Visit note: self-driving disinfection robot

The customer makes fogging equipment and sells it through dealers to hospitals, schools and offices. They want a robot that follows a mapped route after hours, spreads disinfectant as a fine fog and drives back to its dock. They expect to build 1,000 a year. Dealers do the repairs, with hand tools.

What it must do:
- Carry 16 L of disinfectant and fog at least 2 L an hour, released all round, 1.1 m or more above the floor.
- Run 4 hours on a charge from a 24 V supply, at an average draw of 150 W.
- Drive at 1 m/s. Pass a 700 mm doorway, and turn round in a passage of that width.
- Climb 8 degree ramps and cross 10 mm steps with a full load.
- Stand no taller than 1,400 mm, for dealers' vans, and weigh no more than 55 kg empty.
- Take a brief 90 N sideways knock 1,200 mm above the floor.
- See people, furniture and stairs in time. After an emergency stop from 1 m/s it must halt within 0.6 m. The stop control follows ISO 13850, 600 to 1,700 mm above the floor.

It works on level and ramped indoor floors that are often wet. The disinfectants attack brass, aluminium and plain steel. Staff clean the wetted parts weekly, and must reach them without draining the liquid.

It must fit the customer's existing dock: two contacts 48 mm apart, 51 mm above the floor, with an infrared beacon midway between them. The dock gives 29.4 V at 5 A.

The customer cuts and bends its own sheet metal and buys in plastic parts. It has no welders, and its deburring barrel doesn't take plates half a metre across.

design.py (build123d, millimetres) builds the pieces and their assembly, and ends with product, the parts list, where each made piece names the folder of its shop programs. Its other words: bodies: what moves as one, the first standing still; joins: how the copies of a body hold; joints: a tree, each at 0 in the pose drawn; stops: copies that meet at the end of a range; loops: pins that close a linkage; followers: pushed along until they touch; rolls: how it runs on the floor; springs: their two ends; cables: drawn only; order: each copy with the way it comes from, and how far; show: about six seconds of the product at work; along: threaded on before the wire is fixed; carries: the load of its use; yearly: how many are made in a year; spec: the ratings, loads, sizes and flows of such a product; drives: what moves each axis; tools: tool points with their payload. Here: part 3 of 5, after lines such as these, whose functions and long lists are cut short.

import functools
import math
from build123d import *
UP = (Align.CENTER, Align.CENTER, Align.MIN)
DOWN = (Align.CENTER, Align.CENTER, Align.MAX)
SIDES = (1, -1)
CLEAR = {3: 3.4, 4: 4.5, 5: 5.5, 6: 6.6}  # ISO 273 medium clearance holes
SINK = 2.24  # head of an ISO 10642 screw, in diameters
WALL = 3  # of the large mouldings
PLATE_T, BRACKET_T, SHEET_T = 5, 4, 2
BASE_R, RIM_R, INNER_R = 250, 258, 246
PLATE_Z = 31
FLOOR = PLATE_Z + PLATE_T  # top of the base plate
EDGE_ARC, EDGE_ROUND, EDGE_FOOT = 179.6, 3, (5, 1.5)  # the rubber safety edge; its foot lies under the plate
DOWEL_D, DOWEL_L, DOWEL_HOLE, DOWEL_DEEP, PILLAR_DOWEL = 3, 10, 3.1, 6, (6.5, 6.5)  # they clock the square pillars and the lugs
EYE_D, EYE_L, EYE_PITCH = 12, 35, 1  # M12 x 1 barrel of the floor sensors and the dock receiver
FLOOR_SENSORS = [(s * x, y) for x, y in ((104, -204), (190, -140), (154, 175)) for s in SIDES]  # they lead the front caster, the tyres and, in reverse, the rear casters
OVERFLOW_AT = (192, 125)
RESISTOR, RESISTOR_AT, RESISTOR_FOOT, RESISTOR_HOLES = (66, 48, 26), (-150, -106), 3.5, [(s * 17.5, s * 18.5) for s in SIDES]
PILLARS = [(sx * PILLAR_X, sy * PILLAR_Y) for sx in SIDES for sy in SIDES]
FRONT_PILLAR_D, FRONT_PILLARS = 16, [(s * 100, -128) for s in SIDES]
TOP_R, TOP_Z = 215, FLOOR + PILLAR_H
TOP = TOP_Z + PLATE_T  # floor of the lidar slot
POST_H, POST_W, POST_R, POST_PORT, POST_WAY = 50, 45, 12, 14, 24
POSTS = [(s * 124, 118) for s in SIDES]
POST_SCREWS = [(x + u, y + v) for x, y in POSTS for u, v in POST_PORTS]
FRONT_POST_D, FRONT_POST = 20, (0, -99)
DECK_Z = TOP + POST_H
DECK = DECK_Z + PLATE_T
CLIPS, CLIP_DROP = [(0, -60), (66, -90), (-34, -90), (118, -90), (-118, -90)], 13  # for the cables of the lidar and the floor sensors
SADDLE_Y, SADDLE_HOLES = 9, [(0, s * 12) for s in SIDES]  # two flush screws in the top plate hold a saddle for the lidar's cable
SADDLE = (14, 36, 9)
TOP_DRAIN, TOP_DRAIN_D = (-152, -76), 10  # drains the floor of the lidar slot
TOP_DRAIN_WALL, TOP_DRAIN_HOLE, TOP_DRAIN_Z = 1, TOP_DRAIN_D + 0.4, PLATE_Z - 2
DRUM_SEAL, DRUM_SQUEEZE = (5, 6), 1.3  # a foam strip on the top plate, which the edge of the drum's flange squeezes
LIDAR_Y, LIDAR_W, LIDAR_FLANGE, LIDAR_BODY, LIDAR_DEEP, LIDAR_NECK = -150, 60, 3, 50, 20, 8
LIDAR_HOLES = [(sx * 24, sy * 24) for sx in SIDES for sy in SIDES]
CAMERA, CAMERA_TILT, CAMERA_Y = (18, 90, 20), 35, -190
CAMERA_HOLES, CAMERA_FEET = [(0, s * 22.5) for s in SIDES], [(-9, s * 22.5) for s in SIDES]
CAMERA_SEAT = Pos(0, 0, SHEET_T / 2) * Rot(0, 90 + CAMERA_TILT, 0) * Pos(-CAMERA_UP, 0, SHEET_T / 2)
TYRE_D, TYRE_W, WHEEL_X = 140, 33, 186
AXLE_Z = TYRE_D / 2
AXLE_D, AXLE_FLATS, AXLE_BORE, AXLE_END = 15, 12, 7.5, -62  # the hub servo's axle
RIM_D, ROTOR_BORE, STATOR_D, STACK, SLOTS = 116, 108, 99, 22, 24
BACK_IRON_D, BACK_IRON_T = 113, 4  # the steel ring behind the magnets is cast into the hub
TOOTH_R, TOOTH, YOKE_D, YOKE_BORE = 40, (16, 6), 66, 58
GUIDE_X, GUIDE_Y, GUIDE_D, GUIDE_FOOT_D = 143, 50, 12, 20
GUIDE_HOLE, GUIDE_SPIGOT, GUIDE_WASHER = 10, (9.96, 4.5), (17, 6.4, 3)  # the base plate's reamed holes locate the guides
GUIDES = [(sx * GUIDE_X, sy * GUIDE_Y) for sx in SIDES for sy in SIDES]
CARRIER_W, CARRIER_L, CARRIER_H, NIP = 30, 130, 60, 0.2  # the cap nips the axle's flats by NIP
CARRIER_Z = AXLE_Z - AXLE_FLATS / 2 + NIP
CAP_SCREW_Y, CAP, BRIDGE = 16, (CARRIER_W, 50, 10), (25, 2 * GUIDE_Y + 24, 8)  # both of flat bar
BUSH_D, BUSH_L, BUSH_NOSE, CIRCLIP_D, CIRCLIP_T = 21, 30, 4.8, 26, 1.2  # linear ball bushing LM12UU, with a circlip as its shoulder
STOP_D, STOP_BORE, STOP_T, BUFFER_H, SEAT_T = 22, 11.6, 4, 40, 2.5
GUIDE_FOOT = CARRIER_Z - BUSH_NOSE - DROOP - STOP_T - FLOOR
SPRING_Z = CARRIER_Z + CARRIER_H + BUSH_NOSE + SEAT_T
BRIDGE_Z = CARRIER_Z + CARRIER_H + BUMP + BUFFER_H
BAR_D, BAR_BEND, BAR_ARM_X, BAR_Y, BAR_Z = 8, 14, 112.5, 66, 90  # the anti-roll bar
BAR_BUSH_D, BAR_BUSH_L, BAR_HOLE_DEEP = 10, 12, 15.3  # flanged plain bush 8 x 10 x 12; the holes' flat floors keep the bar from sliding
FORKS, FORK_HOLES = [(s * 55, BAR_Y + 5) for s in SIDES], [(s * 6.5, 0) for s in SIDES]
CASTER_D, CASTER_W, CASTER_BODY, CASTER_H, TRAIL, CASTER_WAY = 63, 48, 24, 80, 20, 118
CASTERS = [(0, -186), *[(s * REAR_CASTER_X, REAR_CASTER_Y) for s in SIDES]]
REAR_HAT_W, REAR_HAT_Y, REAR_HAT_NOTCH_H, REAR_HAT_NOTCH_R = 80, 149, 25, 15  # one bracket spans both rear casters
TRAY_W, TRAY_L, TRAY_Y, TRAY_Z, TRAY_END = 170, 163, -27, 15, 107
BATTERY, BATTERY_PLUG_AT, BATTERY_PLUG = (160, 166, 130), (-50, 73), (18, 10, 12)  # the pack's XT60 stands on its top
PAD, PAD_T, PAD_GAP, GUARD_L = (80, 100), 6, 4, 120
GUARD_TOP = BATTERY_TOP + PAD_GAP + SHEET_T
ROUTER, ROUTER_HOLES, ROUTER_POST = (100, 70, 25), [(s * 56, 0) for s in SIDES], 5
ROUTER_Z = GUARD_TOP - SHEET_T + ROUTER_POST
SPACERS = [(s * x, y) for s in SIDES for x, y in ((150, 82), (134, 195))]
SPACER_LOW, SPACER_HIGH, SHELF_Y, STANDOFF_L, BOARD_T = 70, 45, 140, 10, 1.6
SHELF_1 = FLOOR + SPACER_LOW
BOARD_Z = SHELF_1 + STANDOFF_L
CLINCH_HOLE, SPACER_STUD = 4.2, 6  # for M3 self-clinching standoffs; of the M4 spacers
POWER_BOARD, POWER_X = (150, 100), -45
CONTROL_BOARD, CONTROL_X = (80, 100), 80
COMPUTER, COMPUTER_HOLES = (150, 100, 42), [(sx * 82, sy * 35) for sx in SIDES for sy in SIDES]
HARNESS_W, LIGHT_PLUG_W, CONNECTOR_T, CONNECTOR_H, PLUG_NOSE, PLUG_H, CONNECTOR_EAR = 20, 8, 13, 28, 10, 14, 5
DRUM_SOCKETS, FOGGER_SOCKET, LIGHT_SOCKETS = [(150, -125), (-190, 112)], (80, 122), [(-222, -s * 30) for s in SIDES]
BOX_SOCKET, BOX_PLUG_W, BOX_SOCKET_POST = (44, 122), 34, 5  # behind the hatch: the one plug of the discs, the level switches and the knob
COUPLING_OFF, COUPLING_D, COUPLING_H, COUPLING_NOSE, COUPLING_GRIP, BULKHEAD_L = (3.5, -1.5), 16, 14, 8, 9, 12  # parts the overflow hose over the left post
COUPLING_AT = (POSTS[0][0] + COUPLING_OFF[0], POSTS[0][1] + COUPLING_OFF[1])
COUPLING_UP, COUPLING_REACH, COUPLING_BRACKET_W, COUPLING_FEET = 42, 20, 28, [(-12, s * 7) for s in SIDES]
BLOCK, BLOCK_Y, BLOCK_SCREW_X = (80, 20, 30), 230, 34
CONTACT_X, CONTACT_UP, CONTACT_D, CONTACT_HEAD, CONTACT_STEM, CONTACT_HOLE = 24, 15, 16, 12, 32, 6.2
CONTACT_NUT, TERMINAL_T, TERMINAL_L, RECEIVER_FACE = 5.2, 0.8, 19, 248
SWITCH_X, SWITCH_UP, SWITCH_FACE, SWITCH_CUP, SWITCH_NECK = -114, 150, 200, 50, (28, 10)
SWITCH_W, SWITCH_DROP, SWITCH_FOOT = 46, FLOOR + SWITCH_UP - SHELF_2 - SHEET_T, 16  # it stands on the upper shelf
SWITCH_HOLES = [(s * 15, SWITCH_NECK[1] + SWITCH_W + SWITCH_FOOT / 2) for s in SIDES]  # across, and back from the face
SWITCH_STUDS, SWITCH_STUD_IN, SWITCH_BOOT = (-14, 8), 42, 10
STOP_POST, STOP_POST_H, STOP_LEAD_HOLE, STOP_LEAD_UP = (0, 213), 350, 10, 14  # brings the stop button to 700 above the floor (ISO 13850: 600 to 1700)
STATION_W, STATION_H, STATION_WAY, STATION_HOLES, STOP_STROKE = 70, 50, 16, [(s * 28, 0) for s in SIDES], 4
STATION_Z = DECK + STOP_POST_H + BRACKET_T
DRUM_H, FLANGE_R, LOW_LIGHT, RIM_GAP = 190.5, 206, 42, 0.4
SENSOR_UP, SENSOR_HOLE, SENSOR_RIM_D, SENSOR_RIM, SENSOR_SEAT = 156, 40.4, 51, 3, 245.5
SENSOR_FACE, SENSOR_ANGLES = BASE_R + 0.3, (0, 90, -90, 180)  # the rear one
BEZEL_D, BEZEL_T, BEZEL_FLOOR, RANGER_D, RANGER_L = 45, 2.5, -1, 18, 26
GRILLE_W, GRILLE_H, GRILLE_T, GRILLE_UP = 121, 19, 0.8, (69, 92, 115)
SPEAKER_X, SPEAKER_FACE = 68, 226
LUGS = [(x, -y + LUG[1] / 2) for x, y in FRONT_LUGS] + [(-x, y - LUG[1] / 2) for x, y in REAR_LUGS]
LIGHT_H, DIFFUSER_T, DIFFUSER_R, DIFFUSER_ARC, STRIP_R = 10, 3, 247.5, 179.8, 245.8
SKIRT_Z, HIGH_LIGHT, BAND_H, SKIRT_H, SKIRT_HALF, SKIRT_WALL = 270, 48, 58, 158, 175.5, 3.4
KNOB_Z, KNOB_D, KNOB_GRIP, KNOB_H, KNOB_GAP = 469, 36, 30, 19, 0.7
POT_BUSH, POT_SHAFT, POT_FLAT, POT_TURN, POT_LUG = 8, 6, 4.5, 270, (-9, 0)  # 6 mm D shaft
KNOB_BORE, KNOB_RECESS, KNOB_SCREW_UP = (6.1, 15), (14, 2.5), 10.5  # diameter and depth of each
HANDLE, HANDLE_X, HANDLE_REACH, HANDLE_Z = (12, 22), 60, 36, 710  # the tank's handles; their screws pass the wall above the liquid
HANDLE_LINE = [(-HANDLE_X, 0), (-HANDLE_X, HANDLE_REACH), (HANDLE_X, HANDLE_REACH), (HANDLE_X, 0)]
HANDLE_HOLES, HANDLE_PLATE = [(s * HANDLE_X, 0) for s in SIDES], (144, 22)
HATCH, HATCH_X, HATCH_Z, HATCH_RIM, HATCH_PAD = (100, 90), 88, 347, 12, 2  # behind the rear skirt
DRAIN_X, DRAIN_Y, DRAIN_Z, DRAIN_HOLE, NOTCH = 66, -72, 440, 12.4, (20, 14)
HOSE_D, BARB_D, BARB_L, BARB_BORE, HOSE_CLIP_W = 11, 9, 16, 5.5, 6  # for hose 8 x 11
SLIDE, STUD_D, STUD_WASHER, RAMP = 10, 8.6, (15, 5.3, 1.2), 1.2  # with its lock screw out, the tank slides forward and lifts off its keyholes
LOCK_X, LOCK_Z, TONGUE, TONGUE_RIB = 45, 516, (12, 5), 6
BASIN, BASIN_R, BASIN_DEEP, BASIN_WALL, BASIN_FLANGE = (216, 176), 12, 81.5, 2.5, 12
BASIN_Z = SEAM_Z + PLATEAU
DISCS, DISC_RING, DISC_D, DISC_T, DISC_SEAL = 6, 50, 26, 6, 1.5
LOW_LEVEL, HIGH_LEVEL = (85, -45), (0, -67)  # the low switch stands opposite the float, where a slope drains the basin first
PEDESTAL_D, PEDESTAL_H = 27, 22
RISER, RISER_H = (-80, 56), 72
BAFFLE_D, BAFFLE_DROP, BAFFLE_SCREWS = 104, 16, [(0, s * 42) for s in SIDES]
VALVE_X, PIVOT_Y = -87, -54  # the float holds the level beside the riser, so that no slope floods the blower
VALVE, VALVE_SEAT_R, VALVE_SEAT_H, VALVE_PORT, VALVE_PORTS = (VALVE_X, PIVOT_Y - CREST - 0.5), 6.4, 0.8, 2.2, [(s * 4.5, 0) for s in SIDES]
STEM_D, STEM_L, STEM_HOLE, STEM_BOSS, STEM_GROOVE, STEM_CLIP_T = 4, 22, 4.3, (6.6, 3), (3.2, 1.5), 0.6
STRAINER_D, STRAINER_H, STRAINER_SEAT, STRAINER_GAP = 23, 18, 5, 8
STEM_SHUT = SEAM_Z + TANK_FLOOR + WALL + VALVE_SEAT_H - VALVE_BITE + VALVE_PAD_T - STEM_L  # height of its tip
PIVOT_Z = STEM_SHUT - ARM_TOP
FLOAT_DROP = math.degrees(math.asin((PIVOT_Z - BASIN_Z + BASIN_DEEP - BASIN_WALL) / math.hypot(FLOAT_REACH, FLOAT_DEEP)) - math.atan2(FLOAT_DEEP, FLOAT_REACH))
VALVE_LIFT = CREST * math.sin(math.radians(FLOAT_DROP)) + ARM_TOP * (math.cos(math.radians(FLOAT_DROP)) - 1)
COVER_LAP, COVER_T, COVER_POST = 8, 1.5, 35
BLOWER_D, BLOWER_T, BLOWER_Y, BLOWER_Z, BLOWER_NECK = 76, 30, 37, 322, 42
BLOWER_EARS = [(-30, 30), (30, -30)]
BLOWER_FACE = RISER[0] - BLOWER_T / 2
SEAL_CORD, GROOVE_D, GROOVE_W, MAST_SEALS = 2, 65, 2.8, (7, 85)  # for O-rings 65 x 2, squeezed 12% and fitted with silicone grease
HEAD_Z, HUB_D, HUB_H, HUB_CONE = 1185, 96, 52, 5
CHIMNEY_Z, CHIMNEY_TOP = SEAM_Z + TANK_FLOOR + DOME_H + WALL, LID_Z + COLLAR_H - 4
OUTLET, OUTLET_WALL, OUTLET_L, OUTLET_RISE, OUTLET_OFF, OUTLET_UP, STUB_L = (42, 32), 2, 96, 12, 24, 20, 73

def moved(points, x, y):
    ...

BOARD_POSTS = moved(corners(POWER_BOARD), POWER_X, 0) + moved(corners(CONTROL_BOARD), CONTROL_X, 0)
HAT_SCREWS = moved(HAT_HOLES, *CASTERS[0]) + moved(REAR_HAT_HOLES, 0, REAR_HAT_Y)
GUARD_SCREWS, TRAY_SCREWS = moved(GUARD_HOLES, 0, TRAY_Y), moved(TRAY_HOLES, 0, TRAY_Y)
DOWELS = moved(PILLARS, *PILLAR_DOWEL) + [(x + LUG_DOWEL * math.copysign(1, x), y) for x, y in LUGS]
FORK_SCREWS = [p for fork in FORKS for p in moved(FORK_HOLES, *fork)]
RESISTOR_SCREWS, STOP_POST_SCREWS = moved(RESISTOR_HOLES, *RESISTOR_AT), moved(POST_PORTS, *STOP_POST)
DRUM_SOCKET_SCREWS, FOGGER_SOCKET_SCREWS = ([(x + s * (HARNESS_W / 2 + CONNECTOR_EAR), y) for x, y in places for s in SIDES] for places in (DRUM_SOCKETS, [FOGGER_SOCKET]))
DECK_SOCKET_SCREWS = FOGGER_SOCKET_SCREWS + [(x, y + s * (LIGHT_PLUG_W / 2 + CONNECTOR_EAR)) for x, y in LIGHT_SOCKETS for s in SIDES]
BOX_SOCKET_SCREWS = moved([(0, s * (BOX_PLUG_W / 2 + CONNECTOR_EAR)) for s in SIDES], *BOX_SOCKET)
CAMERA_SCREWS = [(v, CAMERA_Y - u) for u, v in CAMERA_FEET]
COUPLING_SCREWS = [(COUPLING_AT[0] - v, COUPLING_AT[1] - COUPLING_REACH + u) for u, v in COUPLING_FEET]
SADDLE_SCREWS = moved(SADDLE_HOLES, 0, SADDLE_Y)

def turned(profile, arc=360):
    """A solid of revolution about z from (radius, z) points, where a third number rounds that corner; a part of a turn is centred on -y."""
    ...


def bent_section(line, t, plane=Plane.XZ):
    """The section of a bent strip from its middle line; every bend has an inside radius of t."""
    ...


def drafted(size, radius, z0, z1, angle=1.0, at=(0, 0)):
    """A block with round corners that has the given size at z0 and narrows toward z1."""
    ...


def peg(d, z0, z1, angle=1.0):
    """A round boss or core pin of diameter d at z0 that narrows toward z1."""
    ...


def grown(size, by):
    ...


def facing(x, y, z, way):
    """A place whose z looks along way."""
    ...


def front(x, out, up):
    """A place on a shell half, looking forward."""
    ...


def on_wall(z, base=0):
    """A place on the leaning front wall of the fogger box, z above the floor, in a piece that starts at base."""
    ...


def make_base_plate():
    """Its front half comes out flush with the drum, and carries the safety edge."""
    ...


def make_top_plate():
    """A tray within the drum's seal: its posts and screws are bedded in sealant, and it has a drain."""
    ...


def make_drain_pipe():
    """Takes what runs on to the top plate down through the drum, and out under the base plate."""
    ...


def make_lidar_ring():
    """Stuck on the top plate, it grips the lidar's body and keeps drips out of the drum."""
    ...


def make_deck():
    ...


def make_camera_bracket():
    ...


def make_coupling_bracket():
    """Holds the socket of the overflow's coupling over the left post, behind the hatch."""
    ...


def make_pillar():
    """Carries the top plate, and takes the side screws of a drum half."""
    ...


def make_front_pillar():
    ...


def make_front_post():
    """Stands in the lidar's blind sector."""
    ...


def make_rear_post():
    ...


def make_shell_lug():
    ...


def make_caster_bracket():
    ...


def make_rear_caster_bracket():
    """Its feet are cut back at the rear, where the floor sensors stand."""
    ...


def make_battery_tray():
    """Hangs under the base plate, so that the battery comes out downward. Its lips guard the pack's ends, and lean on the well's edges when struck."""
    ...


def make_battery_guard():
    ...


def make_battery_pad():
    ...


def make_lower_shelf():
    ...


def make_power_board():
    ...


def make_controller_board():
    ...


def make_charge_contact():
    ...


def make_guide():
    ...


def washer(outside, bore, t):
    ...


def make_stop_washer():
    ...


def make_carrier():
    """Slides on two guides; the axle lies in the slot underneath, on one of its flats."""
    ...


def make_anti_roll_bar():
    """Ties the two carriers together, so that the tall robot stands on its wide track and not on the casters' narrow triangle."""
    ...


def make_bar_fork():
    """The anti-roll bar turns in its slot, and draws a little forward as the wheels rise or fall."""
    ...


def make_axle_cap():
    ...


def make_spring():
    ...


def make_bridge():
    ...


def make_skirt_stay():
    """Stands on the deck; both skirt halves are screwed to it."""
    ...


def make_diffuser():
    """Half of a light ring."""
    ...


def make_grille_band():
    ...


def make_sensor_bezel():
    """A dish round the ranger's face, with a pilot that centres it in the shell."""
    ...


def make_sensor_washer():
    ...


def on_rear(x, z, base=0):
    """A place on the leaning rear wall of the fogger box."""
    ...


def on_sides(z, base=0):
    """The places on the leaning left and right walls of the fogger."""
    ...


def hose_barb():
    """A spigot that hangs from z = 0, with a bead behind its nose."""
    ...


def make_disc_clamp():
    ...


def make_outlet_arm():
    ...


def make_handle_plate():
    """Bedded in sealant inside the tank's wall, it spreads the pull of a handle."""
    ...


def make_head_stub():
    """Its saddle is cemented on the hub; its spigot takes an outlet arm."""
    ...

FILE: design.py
# ---------------------------------------------------------------- bought units

def make_hub_axle():
    with BuildPart() as axle:
        add(turned([(0, -8), (AXLE_BORE / 2, -8), (AXLE_BORE / 2, AXLE_END), (AXLE_D / 2 - 0.5, AXLE_END), (AXLE_D / 2, AXLE_END + 0.5), (AXLE_D / 2, -10), (9.5, -10),
                    (9.5, 9), (AXLE_D / 2, 9), (AXLE_D / 2, 17.5), (0, 17.5)]))
        with Locations(*[(0, s * (AXLE_FLATS / 2 + 2), AXLE_END) for s in SIDES]):
            Box(AXLE_D, 4, 35, align=UP, mode=Mode.SUBTRACT)
    return axle.part


def make_hub_stator():
    with BuildPart() as stator:
        with BuildSketch():
            Circle(STATOR_D / 2)
            Circle(STATOR_D / 2 - 2, mode=Mode.SUBTRACT)
            with PolarLocations(STATOR_D / 2, SLOTS, 180 / SLOTS):
                Rectangle(6, 2.4, mode=Mode.SUBTRACT)
            with PolarLocations(TOOTH_R, SLOTS):
                Rectangle(*TOOTH)
            Circle(YOKE_D / 2)
            Circle(YOKE_BORE / 2, mode=Mode.SUBTRACT)
        extrude(amount=STACK / 2, both=True)
        with Locations((0, 0, -2)):
            add(washer(59, 19, 4))
    return stator.part


def make_hub_winding():
    """A coil on each tooth, tapered as the slots are, joined by the ring of their ends."""
    with BuildPart() as winding:
        with BuildSketch(), PolarLocations(0, SLOTS):
            Polygon((33.5, -4.2), (47, -5.9), (47, 5.9), (33.5, 4.2), align=None)
        extrude(amount=STACK / 2 + 2.5, both=True)
        with PolarLocations(TOOTH_R, SLOTS):
            Box(*TOOTH, STACK, mode=Mode.SUBTRACT)
        with Locations((0, 0, -STACK / 2 - 2)):
            add(washer(74, 68, 2))
    return winding.part


def make_hub_drive():
    """The servo's own drive board, with the encoder's sensor."""
    with BuildPart() as board:
        with Locations((0, 0, 2)):
            add(washer(56, 40, BOARD_T))
        with Locations((0, 0, 2 + BOARD_T)), PolarLocations(24, 7):
            Box(5, 6, 2.4, align=UP)
    return board.part


def make_hub_encoder():
    """The magnetic ring that the drive reads."""
    return washer(44, 38, 3)


def make_hub_magnets():
    """Twenty magnets on the steel ring that closes their flux."""
    with BuildPart() as magnets:
        with Locations((0, 0, -STACK / 2)):
            add(washer(BACK_IRON_D, BACK_IRON_D - 2 * BACK_IRON_T, STACK))
        with PolarLocations(STATOR_D / 2 + 2, 20):
            Box(2.6, 13, STACK)
    return magnets.part


def make_hub_rotor():
    r, half, bore, seat = RIM_D / 2, TYRE_W / 2, ROTOR_BORE / 2, BACK_IRON_D / 2
    return turned([(0, 18.5), (14, 18.5), (14, 18), (16, 18), (16, 9), (19, 9), (19, 15), (bore, 14), (bore, STACK / 2), (seat, STACK / 2), (seat, -STACK / 2), (bore, -STACK / 2),
                   (bore, -half), (r, -half), (r, half), (r - 3, half + 1), (22, 21), (0, 21)])


def make_hub_cover():
    r, half = RIM_D / 2, TYRE_W / 2
    with BuildPart() as cover:
        add(turned([(12, -24), (20, -24), (22, -half - 3), (r, -half - 3), (r, -half), (ROTOR_BORE / 2, -half), (ROTOR_BORE / 2, -14.5), (52, -14.5), (52, -half), (19, -half), (19, -10), (16, -10),
                    (16, -19), (12, -19)]))
        with Locations((0, 0, -half - 3)), PolarLocations(r - 3, 6):
            Cylinder(2.7, 1.7, align=DOWN)
    return cover.part


def make_hub_seal():
    return turned([(AXLE_D / 2 + 0.05, -20), (12, -20), (12, -24), (10.5, -24), (10.5, -21.5), (AXLE_D / 2 + 0.05, -22)])


def make_hub_inner_ring():
    return washer(20.4, AXLE_D, 9)  # 6002-2RS


def make_hub_outer_ring():
    return washer(32, 20.6, 9)


def make_tyre():
    with BuildPart() as tyre:
        Cylinder(TYRE_D / 2, TYRE_W)
        fillet(tyre.edges().filter_by(GeomType.CIRCLE), 2.5)
        Hole(RIM_D / 2)
    return tyre.part


def hex_nut(d, flats, high):
    with BuildPart() as nut:
        with BuildSketch():
            RegularPolygon(flats / 2, 6, major_radius=False)
            Circle(d / 2, mode=Mode.SUBTRACT)
        extrude(amount=high)
    return nut.part


def lock_nut(d, flats, hexagon, high):  # ISO 10511
    with BuildPart() as nut:
        add(hex_nut(d, flats, hexagon))
        add(turned([(d / 2, hexagon), (0.47 * flats, hexagon), (0.4 * flats, high), (d / 2, high)]))
    return nut.part


def make_caster_stem():
    """z = 0 is the face that bears on the bracket."""
    return turned([(0, 20), (5.3, 20), (6, 19.3), (6, 0), (15, 0), (15, -4), (5.5, -4), (5.5, -20), (0, -20)])


def make_caster_fork():
    axle = CASTER_D / 2 - CASTER_H
    with BuildPart() as fork:
        with BuildSketch(Plane.YZ):
            with Locations((TRAIL, axle)):
                Circle(CASTER_D / 2 - 8.5)
            with Locations((0, -12)):
                Rectangle(24, 8)
            make_hull()
        extrude(amount=CASTER_BODY / 2 - 0.4, both=True)
        add(turned([(0, -4.1), (17, -4.1), (17, -11), (12, -15), (0, -15)]))
        Cylinder(5.55, 20.1, align=DOWN, mode=Mode.SUBTRACT)
        with Locations(facing(0, TRAIL, axle, (1, 0, 0))):
            Hole(4.05)
    return fork.part


def make_caster_wheels():
    r, inner, outer = CASTER_D / 2, CASTER_BODY / 2, CASTER_W / 2
    side = [(4, inner), (r - 1.5, inner), (r, inner + 1.5), (r, outer - 2), (r - 2, outer), (r - 7, outer), (r - 8, outer - 1.5), (9, outer - 1.5), (8, outer), (0, outer)]
    return turned(side + [(u, -v) for u, v in reversed(side)])


def make_lidar_base():
    """z = 0 is the face that bears under the top plate; the whole unit comes out downward."""
    with BuildPart() as base:
        with BuildSketch():
            RectangleRounded(LIDAR_W, LIDAR_W, 5)
            with Locations(*LIDAR_HOLES):
                Circle(CLEAR[3] / 2, mode=Mode.SUBTRACT)
        extrude(amount=-LIDAR_FLANGE)
        add(peg(LIDAR_BODY, -LIDAR_DEEP, LIDAR_NECK, 0))
        with Locations((0, 0, LIDAR_NECK)):
            Hole(6.05, 15.1)
    return base.part


def make_lidar_head():
    with BuildPart() as head:
        add(turned([(0, -15), (6, -15), (6, 0.1), (25, 0.1), (22.8, 40), (21, 42), (0, 42)]))
        with Locations(*[Rot(0, 0, s * 20) * front(0, 22, 26) for s in SIDES]):  # the two lenses
            Cylinder(6, 5, align=UP, mode=Mode.SUBTRACT)
    return head.part


def make_depth_camera():
    """z = 0 is its back."""
    with BuildPart() as camera:
        with BuildSketch():
            RectangleRounded(*CAMERA[:2], 6)
        extrude(amount=CAMERA[2])
        with Locations((0, 0, CAMERA[2])), GridLocations(0, 25, 1, 3):  # two lenses, and the projector between them
            Hole(5, 1)
        with Locations(*CAMERA_HOLES), Locations(Rot(180, 0, 0)):
            Hole(3 / 2, 6)
    return camera.part


def make_blower_case():
    """Its axis is z, from the face that lies on the bracket; the outlet looks along y."""
    across = RISER[1] - BLOWER_Y
    with BuildPart() as case:
        with BuildSketch():
            Circle(BLOWER_D / 2)
            with Locations((across, 0)):
                Rectangle(OUTLET[0], BLOWER_NECK, align=(Align.CENTER, Align.MIN))
            with Locations(*BLOWER_EARS):
                Circle(6)
                Circle(CLEAR[4] / 2, mode=Mode.SUBTRACT)
        extrude(amount=BLOWER_T)
        with Locations(facing(across, BLOWER_NECK, BLOWER_T / 2, (0, 1, 0))):
            Box(*grown(OUTLET, -OUTLET_WALL - 0.15), 10, align=UP)
            Box(*grown(OUTLET, -OUTLET_WALL - 1.6), 2 * (BLOWER_NECK - 8), mode=Mode.SUBTRACT)
        add(turned([(0, 2), (BLOWER_D / 2 - 2, 2), (BLOWER_D / 2 - 2, BLOWER_T - 2), (24, BLOWER_T - 2), (24, BLOWER_T), (0, BLOWER_T)]), mode=Mode.SUBTRACT)
        Cylinder(12, 16, align=UP)  # the motor's stator
    return case.part


def make_blower_impeller():
    with BuildPart() as impeller:
        add(turned([(0, 16.1), (12.1, 16.1), (12.1, 3), (31, 3), (31, 4.2), (14, 4.2), (14, 17.5), (0, 17.5)]))
        with Locations((0, 0, 4)), PolarLocations(27, 24), Locations(Rot(0, 0, 25)):
            Box(7, 0.9, 22, align=UP)
    return impeller.part


def make_pot_body():
    """z = 0 is the control panel's face."""
    with BuildPart() as body:
        add(turned([(0, -13), (12, -13), (12, -WALL), (POT_BUSH / 2, -WALL), (POT_BUSH / 2, 4.5), (POT_SHAFT / 2 + 0.03, 4.5), (POT_SHAFT / 2 + 0.03, -10), (0, -10)]))
        with Locations((*POT_LUG, -WALL)):
            Cylinder(2.6 / 2, 1.6, align=UP)
    return body.part


def make_pot_shaft():
    with BuildPart() as shaft:
        add(peg(POT_SHAFT, -10, KNOB_BORE[1], 0))
        with Locations((POT_SHAFT / 2 - POT_FLAT, 0, 5.5)):
            Box(POT_SHAFT, POT_SHAFT, KNOB_H, align=(Align.MAX, Align.CENTER, Align.MIN), mode=Mode.SUBTRACT)
    return shaft.part


def make_battery():
    with BuildPart() as pack:
        Box(*BATTERY, align=UP)
        fillet(pack.edges(), 3)
        with Locations((*BATTERY_PLUG_AT, BATTERY[2])):
            Box(*BATTERY_PLUG, align=UP)
    return pack.part


def flanged_case(size, holes, d):
    with BuildPart() as case:
        with BuildSketch():
            RectangleRounded(2 * holes[0][0] + 12, 2 * abs(holes[0][1]) + 24, 3)
            with Locations(*holes):
                Circle(CLEAR[d] / 2, mode=Mode.SUBTRACT)
        extrude(amount=SHEET_T)
        add(drafted(size[:2], 4, 0, size[2], 0))
    return case.part


def make_router():
    return flanged_case(ROUTER, ROUTER_HOLES, 3)


def make_computer():
    with BuildPart() as computer:
        add(flanged_case(COMPUTER, COMPUTER_HOLES, 4))
        with Locations((0, 0, COMPUTER[2])), GridLocations(9, 0, 15, 1):  # cooling fins
            Box(6, COMPUTER[1], 8, align=DOWN, mode=Mode.SUBTRACT)
    return computer.part


def make_speaker():
    """z = 0 is the face of its ears."""
    with BuildPart() as speaker:
        add(drafted((120, 48), 8, 0, -18, 0))
        add(drafted((2 * SPEAKER_X + 10, 12), 5, 0, -SHEET_T, 0))
        with Locations(*[(s * SPEAKER_X, 0) for s in SIDES]):
            Hole(3.8 / 2)
        with Locations(*[(s * 28, 0) for s in SIDES]):
            add(turned([(0, 0), (19, 0), (7, -6), (0, -3.5)]), mode=Mode.SUBTRACT)
    return speaker.part


def make_ranger():
    """z = 0 is the face that bears on the bezel."""
    return turned([(0, 0.8), (4, 0.8), (4.5, 0), (7.5, 0), (8, 1.5), (10.4, 1.5), (11, 0.9), (11, 0), (RANGER_D / 2, 0), (RANGER_D / 2, -RANGER_L), (0, -RANGER_L)])


def make_stop_button():
    """The button in its own box; z = 0 is the box's underside."""
    with BuildPart() as station:
        add(drafted((STATION_W, STATION_W), 8, 0, STATION_H, 0))
        fillet(station.edges().group_by(Axis.Z)[-1], 3)
        with Locations((0, 0, STATION_H)):
            add(turned([(0, 0), (15, 0), (15, 4), (14, 5), (0, 5)]))
            add(turned([(0, -STOP_STROKE - 2), (9.05, -STOP_STROKE - 2), (9.05, 0), (8.05, 0), (8.05, 5), (0, 5)]), mode=Mode.SUBTRACT)
        with Locations(*STATION_HOLES), Locations(Rot(180, 0, 0)):
            Hole(4 / 2, 10)
    return station.part


def make_main_switch():
    """Its axis is z, from the face of its neck, and y is up; it stands on a foot, and has booted studs on one side."""
    neck, reach = SWITCH_NECK
    with BuildPart() as switch:
        add(turned([(0, -5), (9.05, -5), (9.05, -2), (8.05, -2), (8.05, 0), (neck / 2, 0), (neck / 2, -reach), (0, -reach)]))
        with Locations((0, -SWITCH_DROP, -reach)):
            Box(SWITCH_W, SWITCH_DROP + SWITCH_W / 2, SWITCH_W, align=(Align.CENTER, Align.MIN, Align.MAX))
            Box(SWITCH_W, SHEET_T, SWITCH_W + SWITCH_FOOT, align=(Align.CENTER, Align.MIN, Align.MAX))
        fillet(switch.edges().filter_by(Axis.Z).group_by(Axis.Y)[-1], 5)
        with Locations(*[facing(SWITCH_W / 2, up, -SWITCH_STUD_IN, (1, 0, 0)) for up in SWITCH_STUDS]):
            Cylinder(8, SWITCH_BOOT, align=UP)
        with Locations(*[facing(u, -SWITCH_DROP, -v, (0, -1, 0)) for u, v in SWITCH_HOLES]):
            Hole(CLEAR[4] / 2, SHEET_T)
    return switch.part


def make_stop_mushroom():
    return turned([(0, 24), (12, 23), (20, 19), (20, 13), (8, 11), (8, 0), (9, 0), (9, -2), (0, -2)])


def make_switch_handle():
    with BuildPart() as handle:
        add(turned([(0, -5), (9, -5), (9, -2.1), (8, -2.1), (8, 0.1), (13, 0.1), (13, 2), (0, 2)]))
        add(drafted((7, 24), 2, 2, 13, 3))
    return handle.part


def make_safety_edge():
    """A rubber bulb round a ribbon switch, on the front half of the base plate's rim; z = 0 is the plate's underside."""
    lap, t = EDGE_FOOT
    with BuildPart() as edge:
        with BuildSketch(Plane.XZ.rotated((0, 0, -90 - EDGE_ARC / 2))):
            with BuildLine():
                Polyline((BASE_R - lap, -t), (RIM_R, -t), (RIM_R, PLATE_T), (BASE_R, PLATE_T), (BASE_R, 0), (BASE_R - lap, 0), close=True)
            make_face()
            fillet(vertices().group_by(Axis.X)[-1], EDGE_ROUND)
        revolve(axis=Axis.Z, revolution_arc=EDGE_ARC)
    return edge.part


def barrel_sensor():
    """z = 0 is its face."""
    return turned([(0, -0.5), (4.5, -0.5), (4.5, 0), (EYE_D / 2 - 0.5, 0), (EYE_D / 2, -0.5), (EYE_D / 2, -EYE_L), (0, -EYE_L)])


def make_brake_resistor():
    length, width, high = RESISTOR
    with BuildPart() as resistor:
        with BuildSketch():
            Rectangle(length, width)
            with Locations(*RESISTOR_HOLES):
                Circle(CLEAR[4] / 2, mode=Mode.SUBTRACT)
        extrude(amount=RESISTOR_FOOT)
        Box(length, 27, high, align=UP)
        with Locations((0, 0, high)), GridLocations(0, 4, 1, 6):  # fins
            Box(length, 2, 3, align=DOWN, mode=Mode.SUBTRACT)
        with Locations(Pos(0, 0, high / 2) * Rot(0, 90, 0)):  # a booted terminal at each end
            Cylinder(4, length + 20)
    return resistor.part


def plug_nose(width, play):
    """What goes into a socket, down from its mouth at z = 0, with a key on one side."""
    with BuildPart() as nose:
        Box(width - 3 + play, CONNECTOR_T - 5 + play, PLUG_NOSE + play, align=DOWN)
        with Locations((0, CONNECTOR_T / 2 - 2.5)):
            Box(2 + play, 2.4 + play, PLUG_NOSE + play, align=DOWN)
    return nose.part


def connector_socket(width):
    with BuildPart() as socket:
        with BuildSketch():
            RectangleRounded(width + 2 * CONNECTOR_EAR + 8, CONNECTOR_T, 2)
            with Locations(*[(s * (width / 2 + CONNECTOR_EAR), 0) for s in SIDES]):
                Circle(CLEAR[3] / 2, mode=Mode.SUBTRACT)
        extrude(amount=SHEET_T)
        Box(width, CONNECTOR_T, CONNECTOR_H, align=UP)
        with Locations((0, 0, CONNECTOR_H)):
            add(plug_nose(width, 0.2), mode=Mode.SUBTRACT)
        with Locations(front(0, CONNECTOR_T / 2, CONNECTOR_H - 3)):  # the latch's catch
            Box(4, 2, 0.8, align=UP)
    return socket.part


def thumb_latch(wall):
    """It stands off a plug's wall at y = wall, and hooks under the socket's catch."""
    with BuildPart() as latch:
        with BuildSketch(Plane.YZ):
            with BuildLine():
                Polyline((wall + 0.5, 7), (wall - 0.9, 7), (wall - 0.9, -4.1), (wall - 0.2, -4.1), (wall - 1.2, -6.5), (wall - 2.1, -6.5), (wall - 2.1, PLUG_H), (wall - 0.9, PLUG_H),
                         (wall - 0.9, 8.2), (wall + 0.5, 8.2), close=True)
            make_face()
        extrude(amount=2, both=True)
    return latch.part


def connector_plug(width):
    """z = 0 is the face that meets the socket."""
    with BuildPart() as plug:
        Box(width, CONNECTOR_T, PLUG_H, align=UP)
        add(plug_nose(width, 0))
        add(thumb_latch(-CONNECTOR_T / 2))
    return plug.part


def make_coupling_socket():
    """z = 0 is the shoulder that bears on its bracket."""
    with BuildPart() as socket:
        add(turned([(0, COUPLING_H), (COUPLING_D / 2, COUPLING_H), (COUPLING_D / 2, 0), (6, 0), (6, -BULKHEAD_L), (0, -BULKHEAD_L)]))
        with Locations((0, 0, -BULKHEAD_L)):
            add(hose_barb())
        with Locations(front(0, COUPLING_D / 2 - 0.5, COUPLING_H - 3)):  # the latch's catch
            Box(4, 2, 1.3, align=UP)
        with Locations((0, 0, COUPLING_H)):
            Hole(COUPLING_NOSE / 2 + 0.05, PLUG_NOSE + 0.2)
        Hole(BARB_BORE / 2)
    return socket.part


def make_coupling_plug():
    """z = 0 is the face that meets the socket."""
    r, nose = COUPLING_D / 2, COUPLING_NOSE / 2
    with BuildPart() as plug:
        add(turned([(0, COUPLING_GRIP), (r, COUPLING_GRIP), (r, 0), (nose, 0), (nose, 0.6 - PLUG_NOSE), (nose - 0.5, -PLUG_NOSE), (0, -PLUG_NOSE)]))
        with Locations(Pos(0, 0, COUPLING_GRIP) * Rot(180, 0, 0)):
            add(hose_barb())
        add(thumb_latch(-r))
        Hole(BARB_BORE / 2)
    return plug.part


def make_tank_handle():
    """z = 0 is the face that bears on the tank's side."""
    with BuildPart() as handle:
        extrude(bent_section(HANDLE_LINE, HANDLE[0]), amount=HANDLE[1] / 2, both=True)
        fillet([e for e in handle.edges() if abs(e.center().Y) > 1 and e.center().Z > 0.1], 3)
        with Locations(*HANDLE_HOLES), Locations(Rot(180, 0, 0)):
            Hole(5 / 2, 10)
    return handle.part


def make_strainer():
    r = STRAINER_D / 2 + 0.3
    return turned([(r - 1.5, 0), (r - 0.4, 0), (r, 0.5), (r, STRAINER_SEAT + 1), (r - 2, STRAINER_H), (0, STRAINER_H), (0, STRAINER_H - 1), (r - 3, STRAINER_H - 1), (r - 1.5, STRAINER_SEAT)])


def make_overflow_outlet():
    """z = 0 is the shoulder that bears on the base plate."""
    with BuildPart() as outlet:
        add(hex_nut(BARB_BORE, 14, 5))
        add(turned([(0, 0), (EYE_D / 2, 0), (EYE_D / 2, -PLATE_T - 1), (4, -PLATE_T - 3), (0, -PLATE_T - 3)]))
        with Locations(Pos(0, 0, 5) * Rot(180, 0, 0)):
            add(hose_barb())
        Hole(BARB_BORE / 2)
    return outlet.part


def make_hose_clip():
    with BuildPart() as clip:
        with BuildSketch():
            Circle(HOSE_D / 2 + 0.6)
            with Locations((HOSE_D / 2 + 1.5, 0)):  # the pinched ear
                RectangleRounded(3, 4, 1)
            Circle(BARB_D / 2 - 0.07, mode=Mode.SUBTRACT)
        extrude(amount=HOSE_CLIP_W)
    return clip.part


def make_led_strip():
    return turned([(STRIP_R, -2.5), (STRIP_R + 1.5, -2.5), (STRIP_R + 1.5, 2.5), (STRIP_R, 2.5)], DIFFUSER_ARC - 1)


def make_fog_disc():
    """z = 0 is the face on which the O-ring lies."""
    return turned([(0, -0.5), (9, -0.5), (9, 0), (DISC_D / 2, 0), (DISC_D / 2, -DISC_T), (0, -DISC_T)])


def make_level_switch():
    return turned([(0, -14), (4, -14), (4, 0), (7.5, 0), (7.5, 4), (4, 4), (4, 11), (11, 11), (12, 12), (12, 30), (11, 31), (4, 31), (4, 32), (6, 32), (6, 33.5), (0, 33.5)])


def make_drain_cock():
    with BuildPart() as cock:
        add(turned([(0, 12), (7, 12), (8, 11), (8, 3), (10, 3), (10, 0), (6, 0), (6, -12), (0, -12)]))
        with Locations((0, 0, -12)):
            add(hose_barb())
        add(peg(BARB_BORE, 8, -12 - BARB_L, 0), mode=Mode.SUBTRACT)
    return cock.part


def make_bush():
    """z = 0 is the back of its circlip."""
    bore, r = GUIDE_D / 2 + 0.025, BUSH_D / 2 - 0.015
    return turned([(bore, BUSH_NOSE), (r, BUSH_NOSE), (r, CIRCLIP_T), (CIRCLIP_D / 2, CIRCLIP_T), (CIRCLIP_D / 2, 0), (r, 0), (r, BUSH_NOSE - BUSH_L + 0.6),
                   (r - 0.6, BUSH_NOSE - BUSH_L), (bore, BUSH_NOSE - BUSH_L)])


def make_bar_bush():
    """z = 0 is the back of its flange."""
    bore, r = BAR_D / 2 + 0.04, BAR_BUSH_D / 2
    return turned([(bore + 0.5, 1), (r + 2.5, 1), (r + 2.5, 0), (r + 0.03, 0), (r + 0.03, 1.6 - BAR_BUSH_L), (r - 0.3, 1 - BAR_BUSH_L), (bore, 1 - BAR_BUSH_L), (bore, 0.5)])


def dowel_pin(d, length):  # ISO 2338
    r = d / 2
    return turned([(0, 0), (r - 0.3, 0), (r, 0.3), (r, length - 0.3), (r - 0.3, length), (0, length)])


def snap_grommet(hole, wall):
    """z = 0 is the back of its flange."""
    r = hole / 2
    return turned([(r - 2, 1), (r - 1.5, 1.5), (r + 2, 1.5), (r + 2, 0), (r - 0.1, 0), (r - 0.1, -wall - 0.2), (r + 0.7, -wall - 0.2), (r - 0.6, -wall - 2.5), (r - 2, -wall - 2.5)])


def make_cable_clip():
    """z = 0 is its adhesive face."""
    with BuildPart() as clip:
        add(drafted((19, 19), 2, 0, -1.5, 0))
        Box(2.5, 6, CLIP_DROP - 3.5, align=DOWN)
        with Locations(facing(0, -3, -CLIP_DROP, (0, 1, 0))):
            add(washer(8, 5, 6))
    return clip.part


def make_cable_saddle():
    """z = 0 is the face that bears under the top plate."""
    with BuildPart() as saddle:
        add(drafted(SADDLE[:2], 3, 0, -SADDLE[2], 0))
        Box(2.5, 6, CLIP_DROP - 3.5, align=DOWN)
        with Locations(facing(0, -3, -CLIP_DROP, (0, 1, 0))):
            add(washer(8, 5, 6))
        with Locations(*SADDLE_HOLES):
            Hole(5 / 2)
    return saddle.part


def make_drum_seal():
    return washer(2 * (FLANGE_R + DRUM_SQUEEZE), 2 * (FLANGE_R + DRUM_SQUEEZE - DRUM_SEAL[0]), DRUM_SEAL[1])


def make_ring_terminal():
    with BuildPart() as terminal:
        with BuildSketch():
            Circle(6)
            Rectangle(4, 11, align=(Align.CENTER, Align.MIN))
            Circle(6.4 / 2, mode=Mode.SUBTRACT)
        extrude(amount=TERMINAL_T)
        with Locations(facing(0, 10, TERMINAL_T / 2, (0, 1, 0))):
            Cylinder(2.25, TERMINAL_L - 10, align=UP)
    return terminal.part


def make_buffer():
    return turned([(0, 8), (3, 8), (3, 0), (10, 0), (10, 3 - BUFFER_H), (7, -BUFFER_H), (0, -BUFFER_H)])


def spacer(length, d=4):
    with BuildPart() as pillar:
        with BuildSketch():
            RegularPolygon({3: 5.5, 4: 8}[d] / 2, 6, major_radius=False)
        extrude(amount=length)
        Cylinder(d / 2, SPACER_STUD, align=DOWN)
        with Locations((0, 0, length)):
            Hole(d / 2, 10)
    return pillar.part


def o_ring(bore, cord):
    with BuildPart() as seal:
        Torus((bore + cord) / 2, cord / 2)
    return seal.part


def make_valve_stem():
    """A clevis pin; z = 0 is its tip."""
    r, neck, z = STEM_D / 2, STEM_GROOVE[0] / 2, STEM_GROOVE[1]
    return turned([(0, 0), (r - 0.3, 0), (r, 0.3), (r, z), (neck, z), (neck, z + STEM_CLIP_T + 0.05), (r, z + STEM_CLIP_T + 0.05), (r, STEM_L), (r + 1, STEM_L), (r + 1, STEM_L + 1), (0, STEM_L + 1)])


def make_valve_clip():  # DIN 6799
    with BuildPart() as clip:
        add(washer(7, STEM_GROOVE[0], STEM_CLIP_T))
        Box(4, 2.7, 2, align=(Align.MIN, Align.CENTER, Align.CENTER), mode=Mode.SUBTRACT)
    return clip.part


def set_screw(d, length):  # ISO 4026
    return socket_screw(d, length, [(d / 2, 0)], d / 2, 0.6 * d)


def socket_screw(d, length, head, key, deep):
    """head: (radius, z) from the shank outward and up to the top."""
    with BuildPart() as screw:
        add(turned([(0, -length), (0.4 * d, -length), (d / 2, 0.1 * d - length), *head, (0, head[-1][1])]))
        with BuildSketch(Plane.XY.offset(head[-1][1])):
            RegularPolygon(key / 2, 6, major_radius=False)
        extrude(amount=-deep, mode=Mode.SUBTRACT)
    return screw.part


def cap_screw(d, length):  # ISO 4762
    r, key = {3: (2.75, 2.5), 4: (3.5, 3), 6: (5, 5)}[d]
    return socket_screw(d, length, [(d / 2, 0), (r, 0), (r, 0.9 * d), (0.9 * r, d)], key, 0.55 * d)


def button_screw(d, length):  # ISO 7380
    r, key = {3: (2.85, 2), 4: (3.8, 2.5), 5: (4.75, 3), 6: (5.25, 4)}[d]
    return socket_screw(d, length, [(d / 2, 0), (r, 0), (r, 0.08 * d), (0.85 * r, 0.28 * d), (0.5 * r, 0.55 * d)], key, 0.33 * d)


def sunk_screw(d, length):  # ISO 10642
    return socket_screw(d, length, [(d / 2, (1 - SINK) * d / 2), (SINK * d / 2, 0)], {3: 2, 5: 3, 6: 4}[d], 0.4 * d)


def tapping_screw(d, length):
    with BuildPart() as screw:
        add(turned([(0, -length), (0.1 * d, -length), (d / 2, 0.8 * d - length), (d / 2, 0), (0.95 * d, 0), (0.95 * d, 0.48 * d), (0.63 * d, 0.83 * d), (0, 0.83 * d)]))
        with Locations(*[Pos(0, 0, 0.83 * d) * Rot(0, 0, a) for a in (0, 90)]):
            Box(d, 0.2 * d, 0.45 * d, align=DOWN, mode=Mode.SUBTRACT)
    return screw.part


# ---------------------------------------------------------------- places

FLIP = Rot(180, 0, 0)
HALVES = [Location(), Rot(0, 0, 180)]  # front and rear; left and right
WHEELS = [h * facing(WHEEL_X, 0, AXLE_Z, (1, 0, 0)) for h in HALVES]
DRUM, SKIRT = Pos(0, 0, FLOOR), Pos(0, 0, SKIRT_Z)
LIGHTS = [h * Pos(0, 0, z) for h in HALVES for z in (FLOOR + LOW_LIGHT, SKIRT_Z + HIGH_LIGHT)]
SENSORS = [DRUM * Rot(0, 0, a) * front(0, SENSOR_FACE, SENSOR_UP) for a in SENSOR_ANGLES]
MAIN_SWITCH = HALVES[1] * DRUM * front(-SWITCH_X, SWITCH_FACE, SWITCH_UP)
STOP_BUTTON = Pos(*STOP_POST, STATION_Z + STATION_H)
CARRIERS = [h * Pos(GUIDE_X, 0, CARRIER_Z) for h in HALVES]
BAR_BUSHES = [h * facing(GUIDE_X - CARRIER_W / 2, 0, BAR_Z, (-1, 0, 0)) for h in HALVES]
RECEIVER = facing(0, RECEIVER_FACE, FLOOR + CONTACT_UP, (0, 1, 0))
HARNESS = [Pos(x, y, FLOOR) * h for (x, y), h in zip(DRUM_SOCKETS, HALVES)] + [Pos(*FOGGER_SOCKET, DECK) * HALVES[1]]
LIGHT_PLUGS = [Pos(x, y, DECK) * Rot(0, 0, -90) for x, y in LIGHT_SOCKETS]
BOX_PLUG = Pos(*BOX_SOCKET, DECK + BOX_SOCKET_POST) * Rot(0, 0, 90)
CAMERA_BRACKET = Pos(0, CAMERA_Y, DECK) * Rot(0, 0, -90)
DEPTH_CAMERA = CAMERA_BRACKET * CAMERA_SEAT
COUPLING = Pos(*COUPLING_AT, DECK + COUPLING_UP) * HALVES[1]
SPEAKER = DRUM * front(0, SPEAKER_FACE, GRILLE_UP[1])
CONTACTS = [facing(s * CONTACT_X, BLOCK_Y + BLOCK[1] / 2, FLOOR + CONTACT_UP, (0, 1, 0)) for s in SIDES]
KNOB = on_wall(KNOB_Z)
DRAIN, LOCK = on_rear(DRAIN_X, DRAIN_Z), on_rear(LOCK_X, LOCK_Z)
HANDLES = on_sides(HANDLE_Z)
BLOWER = facing(BLOWER_FACE, BLOWER_Y, BLOWER_Z, (1, 0, 0))
PIVOT = Pos(VALVE_X, PIVOT_Y, PIVOT_Z) * Rot(-FLOAT_DROP, 0, 0)
STEM = Pos(*VALVE, STEM_SHUT + VALVE_LIFT)
HATCH_FACE = on_rear(HATCH_X, HATCH_Z) * Pos(0, 0, HATCH_PAD)
HUB = Pos(0, 0, HEAD_Z + HUB_CONE)
BASIN_FLOOR = BASIN_Z - BASIN_DEEP
LEVELS = [Pos(*LOW_LEVEL, BASIN_FLOOR), Pos(*HIGH_LEVEL, BASIN_FLOOR + PEDESTAL_H)]
LEVEL_UP = BASIN_WALL + 1.2  # on a 1.5 seal, squeezed
BAFFLE_Z = CHIMNEY_Z - WALL - BAFFLE_DROP
BARBS = [Pos(DRAIN_X, DRAIN_Y, BASIN_FLOOR), DRAIN * Pos(0, 0, -12),  # the ends of the drain hose, and of the overflow's upper and lower hose
         Pos(0, 0, BASIN_FLOOR), COUPLING * Pos(0, 0, COUPLING_H + COUPLING_GRIP) * Rot(0, 0, 180) * FLIP,
         COUPLING * Pos(0, 0, -BULKHEAD_L) * Rot(0, 0, 180), Pos(*OVERFLOW_AT, FLOOR + 5) * FLIP]


def at(points, z, turn=Location()):
    return [Pos(x, y, z) * turn for x, y in points]


def along(place, z):
    return place * Pos(0, 0, z)


if __name__ == "__main__":
    pillar, front_pillar, rear_post, shell_lug = make_pillar(), make_front_pillar(), make_rear_post(), make_shell_lug()
    guide, stop_washer, carrier, axle_cap, spring, bridge = make_guide(), make_stop_washer(), make_carrier(), make_axle_cap(), make_spring(), make_bridge()
    hub_axle, hub_stator, hub_winding, hub_drive, hub_encoder = make_hub_axle(), make_hub_stator(), make_hub_winding(), make_hub_drive(), make_hub_encoder()
    hub_magnets, hub_rotor, hub_cover, hub_seal, tyre = make_hub_magnets(), make_hub_rotor(), make_hub_cover(), make_hub_seal(), make_tyre()
    inner_ring, outer_ring, bush, buffer, grommet = make_hub_inner_ring(), make_hub_outer_ring(), make_bush(), make_buffer(), snap_grommet(POST_WAY, PLATE_T)
    caster_stem, caster_fork, caster_wheels, charge_contact = make_caster_stem(), make_caster_fork(), make_caster_wheels(), make_charge_contact()

    skirt_stay, diffuser, led_strip, grille_band = make_skirt_stay(), make_diffuser(), make_led_strip(), make_grille_band()
    sensor_bezel, sensor_washer, ranger = make_sensor_bezel(), make_sensor_washer(), make_ranger()
    fog_disc, level_switch, head_stub, outlet_arm = make_fog_disc(), make_level_switch(), make_head_stub(), make_outlet_arm()
    low_spacer, high_spacer, cable_clip, ring_terminal = spacer(SPACER_LOW), spacer(SPACER_HIGH), make_cable_clip(), make_ring_terminal()
    standoff, short_standoff, insert = washer(CLINCH_HOLE, 3, STANDOFF_L), washer(CLINCH_HOLE, 3, ROUTER_POST), turned([(1.5, 0), (2, 0), (2, -5), (1.5, -5)])
    disc_seal, mast_seal, level_seal = o_ring(22, SEAL_CORD), o_ring(65, SEAL_CORD), washer(14, 8, 1.5)
    bar_bush, bar_fork, dowel, eye, disc_clamp, hose_clip = make_bar_bush(), make_bar_fork(), dowel_pin(DOWEL_D, DOWEL_L), barrel_sensor(), make_disc_clamp(), make_hose_clip()
    harness_socket, harness_plug, light_socket, light_plug = connector_socket(HARNESS_W), connector_plug(HARNESS_W), connector_socket(LIGHT_PLUG_W), connector_plug(LIGHT_PLUG_W)
    guide_washer, spring_seat, stud_washer, cover_spacer = washer(*GUIDE_WASHER), washer(24, 13, SEAT_T), washer(*STUD_WASHER), spacer(COVER_POST, 3)
    caster_nut, lock_m4 = lock_nut(12, 18, 10.8, 14.4), lock_nut(4, 7, 3.2, 5)
    contact_nut, ranger_nut, eye_nut, level_nut = hex_nut(6, 10, CONTACT_NUT), hex_nut(RANGER_D, 24, 4), hex_nut(EYE_D, 17, 4), hex_nut(8, 13, 4)
    sunk_m6, sunk_m5, sunk_m3 = sunk_screw(6, 16), sunk_screw(5, 12), sunk_screw(3, 8)
    cap_m6, cap_m6_20, cap_m4, cap_m4_40, cap_m3 = cap_screw(6, 16), cap_screw(6, 20), cap_screw(4, 35), cap_screw(4, 40), cap_screw(3, 8)
    button_m6, button_m5_12, button_m5_10, button_m5_8 = button_screw(6, 16), button_screw(5, 12), button_screw(5, 10), button_screw(5, 8)
    button_m4_12, button_m4_10, button_m4_8, button_m3 = button_screw(4, 12), button_screw(4, 10), button_screw(4, 8), button_screw(3, 6)
    small_tapper, long_tapper, large_tapper, fork_tapper = tapping_screw(3.5, 9.5), tapping_screw(3.5, 13), tapping_screw(4.2, 16), tapping_screw(4.2, 19)
    tank_handle, handle_plate = make_tank_handle(), make_handle_plate()
    guide_line = [(s * GUIDE_X, 0) for s in SIDES]

    assembly = Compound(children=[
        Pos(0, 0, PLATE_Z) * make_base_plate(),  # Base plate-1
        Pos(0, 0, PLATE_Z) * make_safety_edge(),  # Safety edge-1
        *[p * eye for p in at(FLOOR_SENSORS, PLATE_Z, FLIP)],  # Floor sensor
        RECEIVER * eye,  # Dock receiver-1
        *[p * eye_nut for p in at(FLOOR_SENSORS, FLOOR) + [along(RECEIVER, BLOCK_Y - BLOCK[1] / 2 - RECEIVER_FACE) * FLIP]],  # Sensor nut
        Pos(*OVERFLOW_AT, FLOOR) * make_overflow_outlet(),  # Overflow outlet-1
        Pos(*RESISTOR_AT, FLOOR) * make_brake_resistor(),  # Brake resistor-1
        *[p * button_m4_8 for p in at(RESISTOR_SCREWS, FLOOR + RESISTOR_FOOT)],  # Resistor screw
        *[p * harness_socket for p in HARNESS],  # Harness socket
        *[along(p, CONNECTOR_H) * harness_plug for p in HARNESS],  # Harness plug
        *[p * light_socket for p in LIGHT_PLUGS],  # Light socket
        *[along(p, CONNECTOR_H) * light_plug for p in LIGHT_PLUGS],  # Light plug
        BOX_PLUG * connector_socket(BOX_PLUG_W),  # Box socket-1
        along(BOX_PLUG, CONNECTOR_H) * connector_plug(BOX_PLUG_W),  # Box plug-1
        *[p * short_standoff for p in at(BOX_SOCKET_SCREWS, DECK)],  # Socket standoff
        *[p * button_m3 for p in at(DRUM_SOCKET_SCREWS, FLOOR + SHEET_T) + at(DECK_SOCKET_SCREWS, DECK + SHEET_T) + at(BOX_SOCKET_SCREWS, DECK + BOX_SOCKET_POST + SHEET_T)],  # Socket screw
        *[p * dowel for p in at(DOWELS, PLATE_Z)],  # Dowel
        *[p * pillar for p in at(PILLARS, FLOOR)],  # Pillar
        *[p * front_pillar for p in at(FRONT_PILLARS, FLOOR)],  # Front pillar
        *[p * sunk_m6 for p in at(PILLARS + FRONT_PILLARS, PLATE_Z, FLIP) + at(PILLARS + FRONT_PILLARS, TOP)],  # Pillar screw
        *[Pos(x, y, FLOOR) * HALVES[x < 0] * shell_lug for x, y in LUGS],  # Shell lug
        *[p * sunk_m5 for p in at(LUGS, PLATE_Z, FLIP)],  # Lug screw
        Pos(0, 0, TOP_Z) * make_top_plate(),  # Top plate-1
        *[p * rear_post for p in at(POSTS, TOP)],  # Rear post
        *[p * button_m5_12 for p in at(POST_SCREWS, TOP_Z, FLIP) + at(POST_SCREWS, DECK)],  # Post screw
        Pos(*FRONT_POST, TOP) * make_front_post(),  # Front post-1
        *[p * cap_m6 for p in at([FRONT_POST], TOP_Z, FLIP) + at([FRONT_POST], DECK)],  # Front post screw
        Pos(0, 0, DECK_Z) * make_deck(),  # Deck-1
        *[p * grommet for p in at(POSTS, TOP_Z, FLIP) + at(POSTS, DECK)],  # Grommet
        Pos(0, LIDAR_Y, TOP_Z) * make_lidar_base(),  # Lidar base-1
        Pos(0, LIDAR_Y, TOP_Z + LIDAR_NECK) * make_lidar_head(),  # Lidar head-1
        *[p * cap_m3 for p in at(moved(LIDAR_HOLES, 0, LIDAR_Y), TOP_Z - LIDAR_FLANGE, FLIP)],  # Lidar screw
        Pos(0, LIDAR_Y, TOP) * make_lidar_ring(),  # Lidar ring-1
        *[p * cable_clip for p in at(CLIPS, TOP_Z)],  # Cable clip
        Pos(0, SADDLE_Y, TOP_Z) * make_cable_saddle(),  # Cable saddle-1
        *[p * sunk_m5 for p in at(SADDLE_SCREWS, TOP)],  # Saddle screw
        Pos(0, 0, TOP) * make_drum_seal(),  # Drum seal-1
        Pos(*TOP_DRAIN, TOP_DRAIN_Z) * make_drain_pipe(),  # Drain pipe-1
        CAMERA_BRACKET * make_camera_bracket(),  # Camera bracket-1
        DEPTH_CAMERA * make_depth_camera(),  # Depth camera-1
        *[DEPTH_CAMERA * p * button_m3 for p in at(CAMERA_HOLES, -SHEET_T, FLIP)],  # Camera screw
        Pos(COUPLING_AT[0], COUPLING_AT[1] - COUPLING_REACH, DECK) * Rot(0, 0, 90) * make_coupling_bracket(),  # Coupling bracket-1
        *[p * button_m4_8 for p in at(CAMERA_SCREWS + COUPLING_SCREWS, DECK + SHEET_T)],  # Deck screw
        COUPLING * make_coupling_socket(),  # Coupling socket-1
        along(COUPLING, COUPLING_H) * make_coupling_plug(),  # Coupling plug-1

        Pos(*CASTERS[0], FLOOR) * make_caster_bracket(),  # Caster bracket-1
        Pos(0, REAR_HAT_Y, FLOOR) * make_rear_caster_bracket(),  # Rear caster bracket-1
        *[p * button_m5_10 for p in at(HAT_SCREWS, FLOOR + BRACKET_T)],  # Caster screw
        *[p * caster_stem for p in at(CASTERS, CASTER_H)],  # Caster stem
        *[p * caster_fork for p in at(CASTERS, CASTER_H)],  # Caster fork
        *[p * caster_wheels for p in at(moved(CASTERS, 0, TRAIL), CASTER_D / 2, Rot(0, 90, 0))],  # Caster wheels
        *[p * caster_nut for p in at(CASTERS, CASTER_H + BRACKET_T)],  # Caster nut

        *[p * guide for p in at(GUIDES, FLOOR)],  # Guide
        *[p * guide_washer for p in at(GUIDES, PLATE_Z, FLIP)],  # Guide washer
        *[along(p, GUIDE_WASHER[2]) * button_m6 for p in at(GUIDES, PLATE_Z, FLIP)],  # Guide screw
        *[p * stop_washer for p in at(GUIDES, FLOOR + GUIDE_FOOT)],  # Stop washer
        *[p * carrier for p in CARRIERS],  # Carrier
        *[p * bar_bush for p in BAR_BUSHES],  # Bar bush
        Pos(0, 0, BAR_Z) * make_anti_roll_bar(),  # Anti-roll bar-1
        *[p * bar_fork for p in at(FORKS, FLOOR)],  # Bar fork
        *[p * fork_tapper for p in at(FORK_SCREWS, PLATE_Z, FLIP)],  # Fork screw
        *[p * bush for g in GUIDES for p in at([g], CARRIER_Z, FLIP) + at([g], CARRIER_Z + CARRIER_H)],  # Bush
        *[p * axle_cap for p in at(guide_line, CARRIER_Z - NIP - CAP[2])],  # Axle cap
        *[Pos(x, s * CAP_SCREW_Y, CARRIER_Z - NIP - CAP[2]) * FLIP * cap_m6_20 for x, _ in guide_line for s in SIDES],  # Cap screw
        *[p * spring_seat for p in at(GUIDES, SPRING_Z - SEAT_T)],  # Spring seat
        *[p * spring for p in at(GUIDES, SPRING_Z)],  # Spring
        *[p * bridge for p in at(guide_line, BRIDGE_Z)],  # Bridge
        *[p * buffer for p in at(guide_line, BRIDGE_Z)],  # Buffer
        *[p * cap_m6 for p in at(GUIDES, BRIDGE_Z + BRIDGE[2])],  # Bridge screw
        *[p * hub_axle for p in WHEELS],  # Hub axle
        *[p * hub_stator for p in WHEELS],  # Hub stator
        *[p * hub_winding for p in WHEELS],  # Hub winding
        *[p * hub_drive for p in WHEELS],  # Hub drive
        *[along(p, z) * inner_ring for p in WHEELS for z in (-19, 9)],  # Hub bearing inner ring
        *[along(p, z) * outer_ring for p in WHEELS for z in (-19, 9)],  # Hub bearing outer ring
        *[along(p, 9) * hub_encoder for p in WHEELS],  # Hub encoder ring
        *[p * hub_magnets for p in WHEELS],  # Hub magnets
        *[p * hub_rotor for p in WHEELS],  # Hub rotor
        *[p * hub_cover for p in WHEELS],  # Hub cover
        *[p * hub_seal for p in WHEELS],  # Hub seal
        *[p * tyre for p in WHEELS],  # Tyre

        Pos(0, TRAY_Y, PLATE_Z) * make_battery_tray(),  # Battery tray-1
        *[p * button_m5_8 for p in at(TRAY_SCREWS, PLATE_Z - SHEET_T, FLIP)],  # Tray screw
        Pos(0, TRAY_Y, TRAY_Z + SHEET_T) * make_battery(),  # Battery-1
        Pos(0, TRAY_Y, GUARD_TOP - SHEET_T - PAD_T) * make_battery_pad(),  # Battery pad-1
        Pos(0, TRAY_Y, FLOOR) * make_battery_guard(),  # Battery guard-1
        *[p * button_m5_8 for p in at(GUARD_SCREWS, FLOOR + SHEET_T)],  # Guard screw
        *[p * short_standoff for p in at(moved(ROUTER_HOLES, 0, TRAY_Y), GUARD_TOP - SHEET_T)],  # Router standoff
        Pos(0, TRAY_Y, ROUTER_Z) * make_router(),  # Router-1
        *[p * button_m3 for p in at(moved(ROUTER_HOLES, 0, TRAY_Y), ROUTER_Z + SHEET_T)],  # Router screw
        *[p * low_spacer for p in at(SPACERS, FLOOR)],  # Low spacer
        Pos(0, SHELF_Y, SHELF_1) * make_lower_shelf(),  # Lower shelf-1
        *[p * standoff for p in at(moved(BOARD_POSTS, 0, SHELF_Y), SHELF_1)],  # Standoff
        Pos(POWER_X, SHELF_Y, BOARD_Z) * make_power_board(),  # Power board-1
        Pos(CONTROL_X, SHELF_Y, BOARD_Z) * make_controller_board(),  # Controller board-1
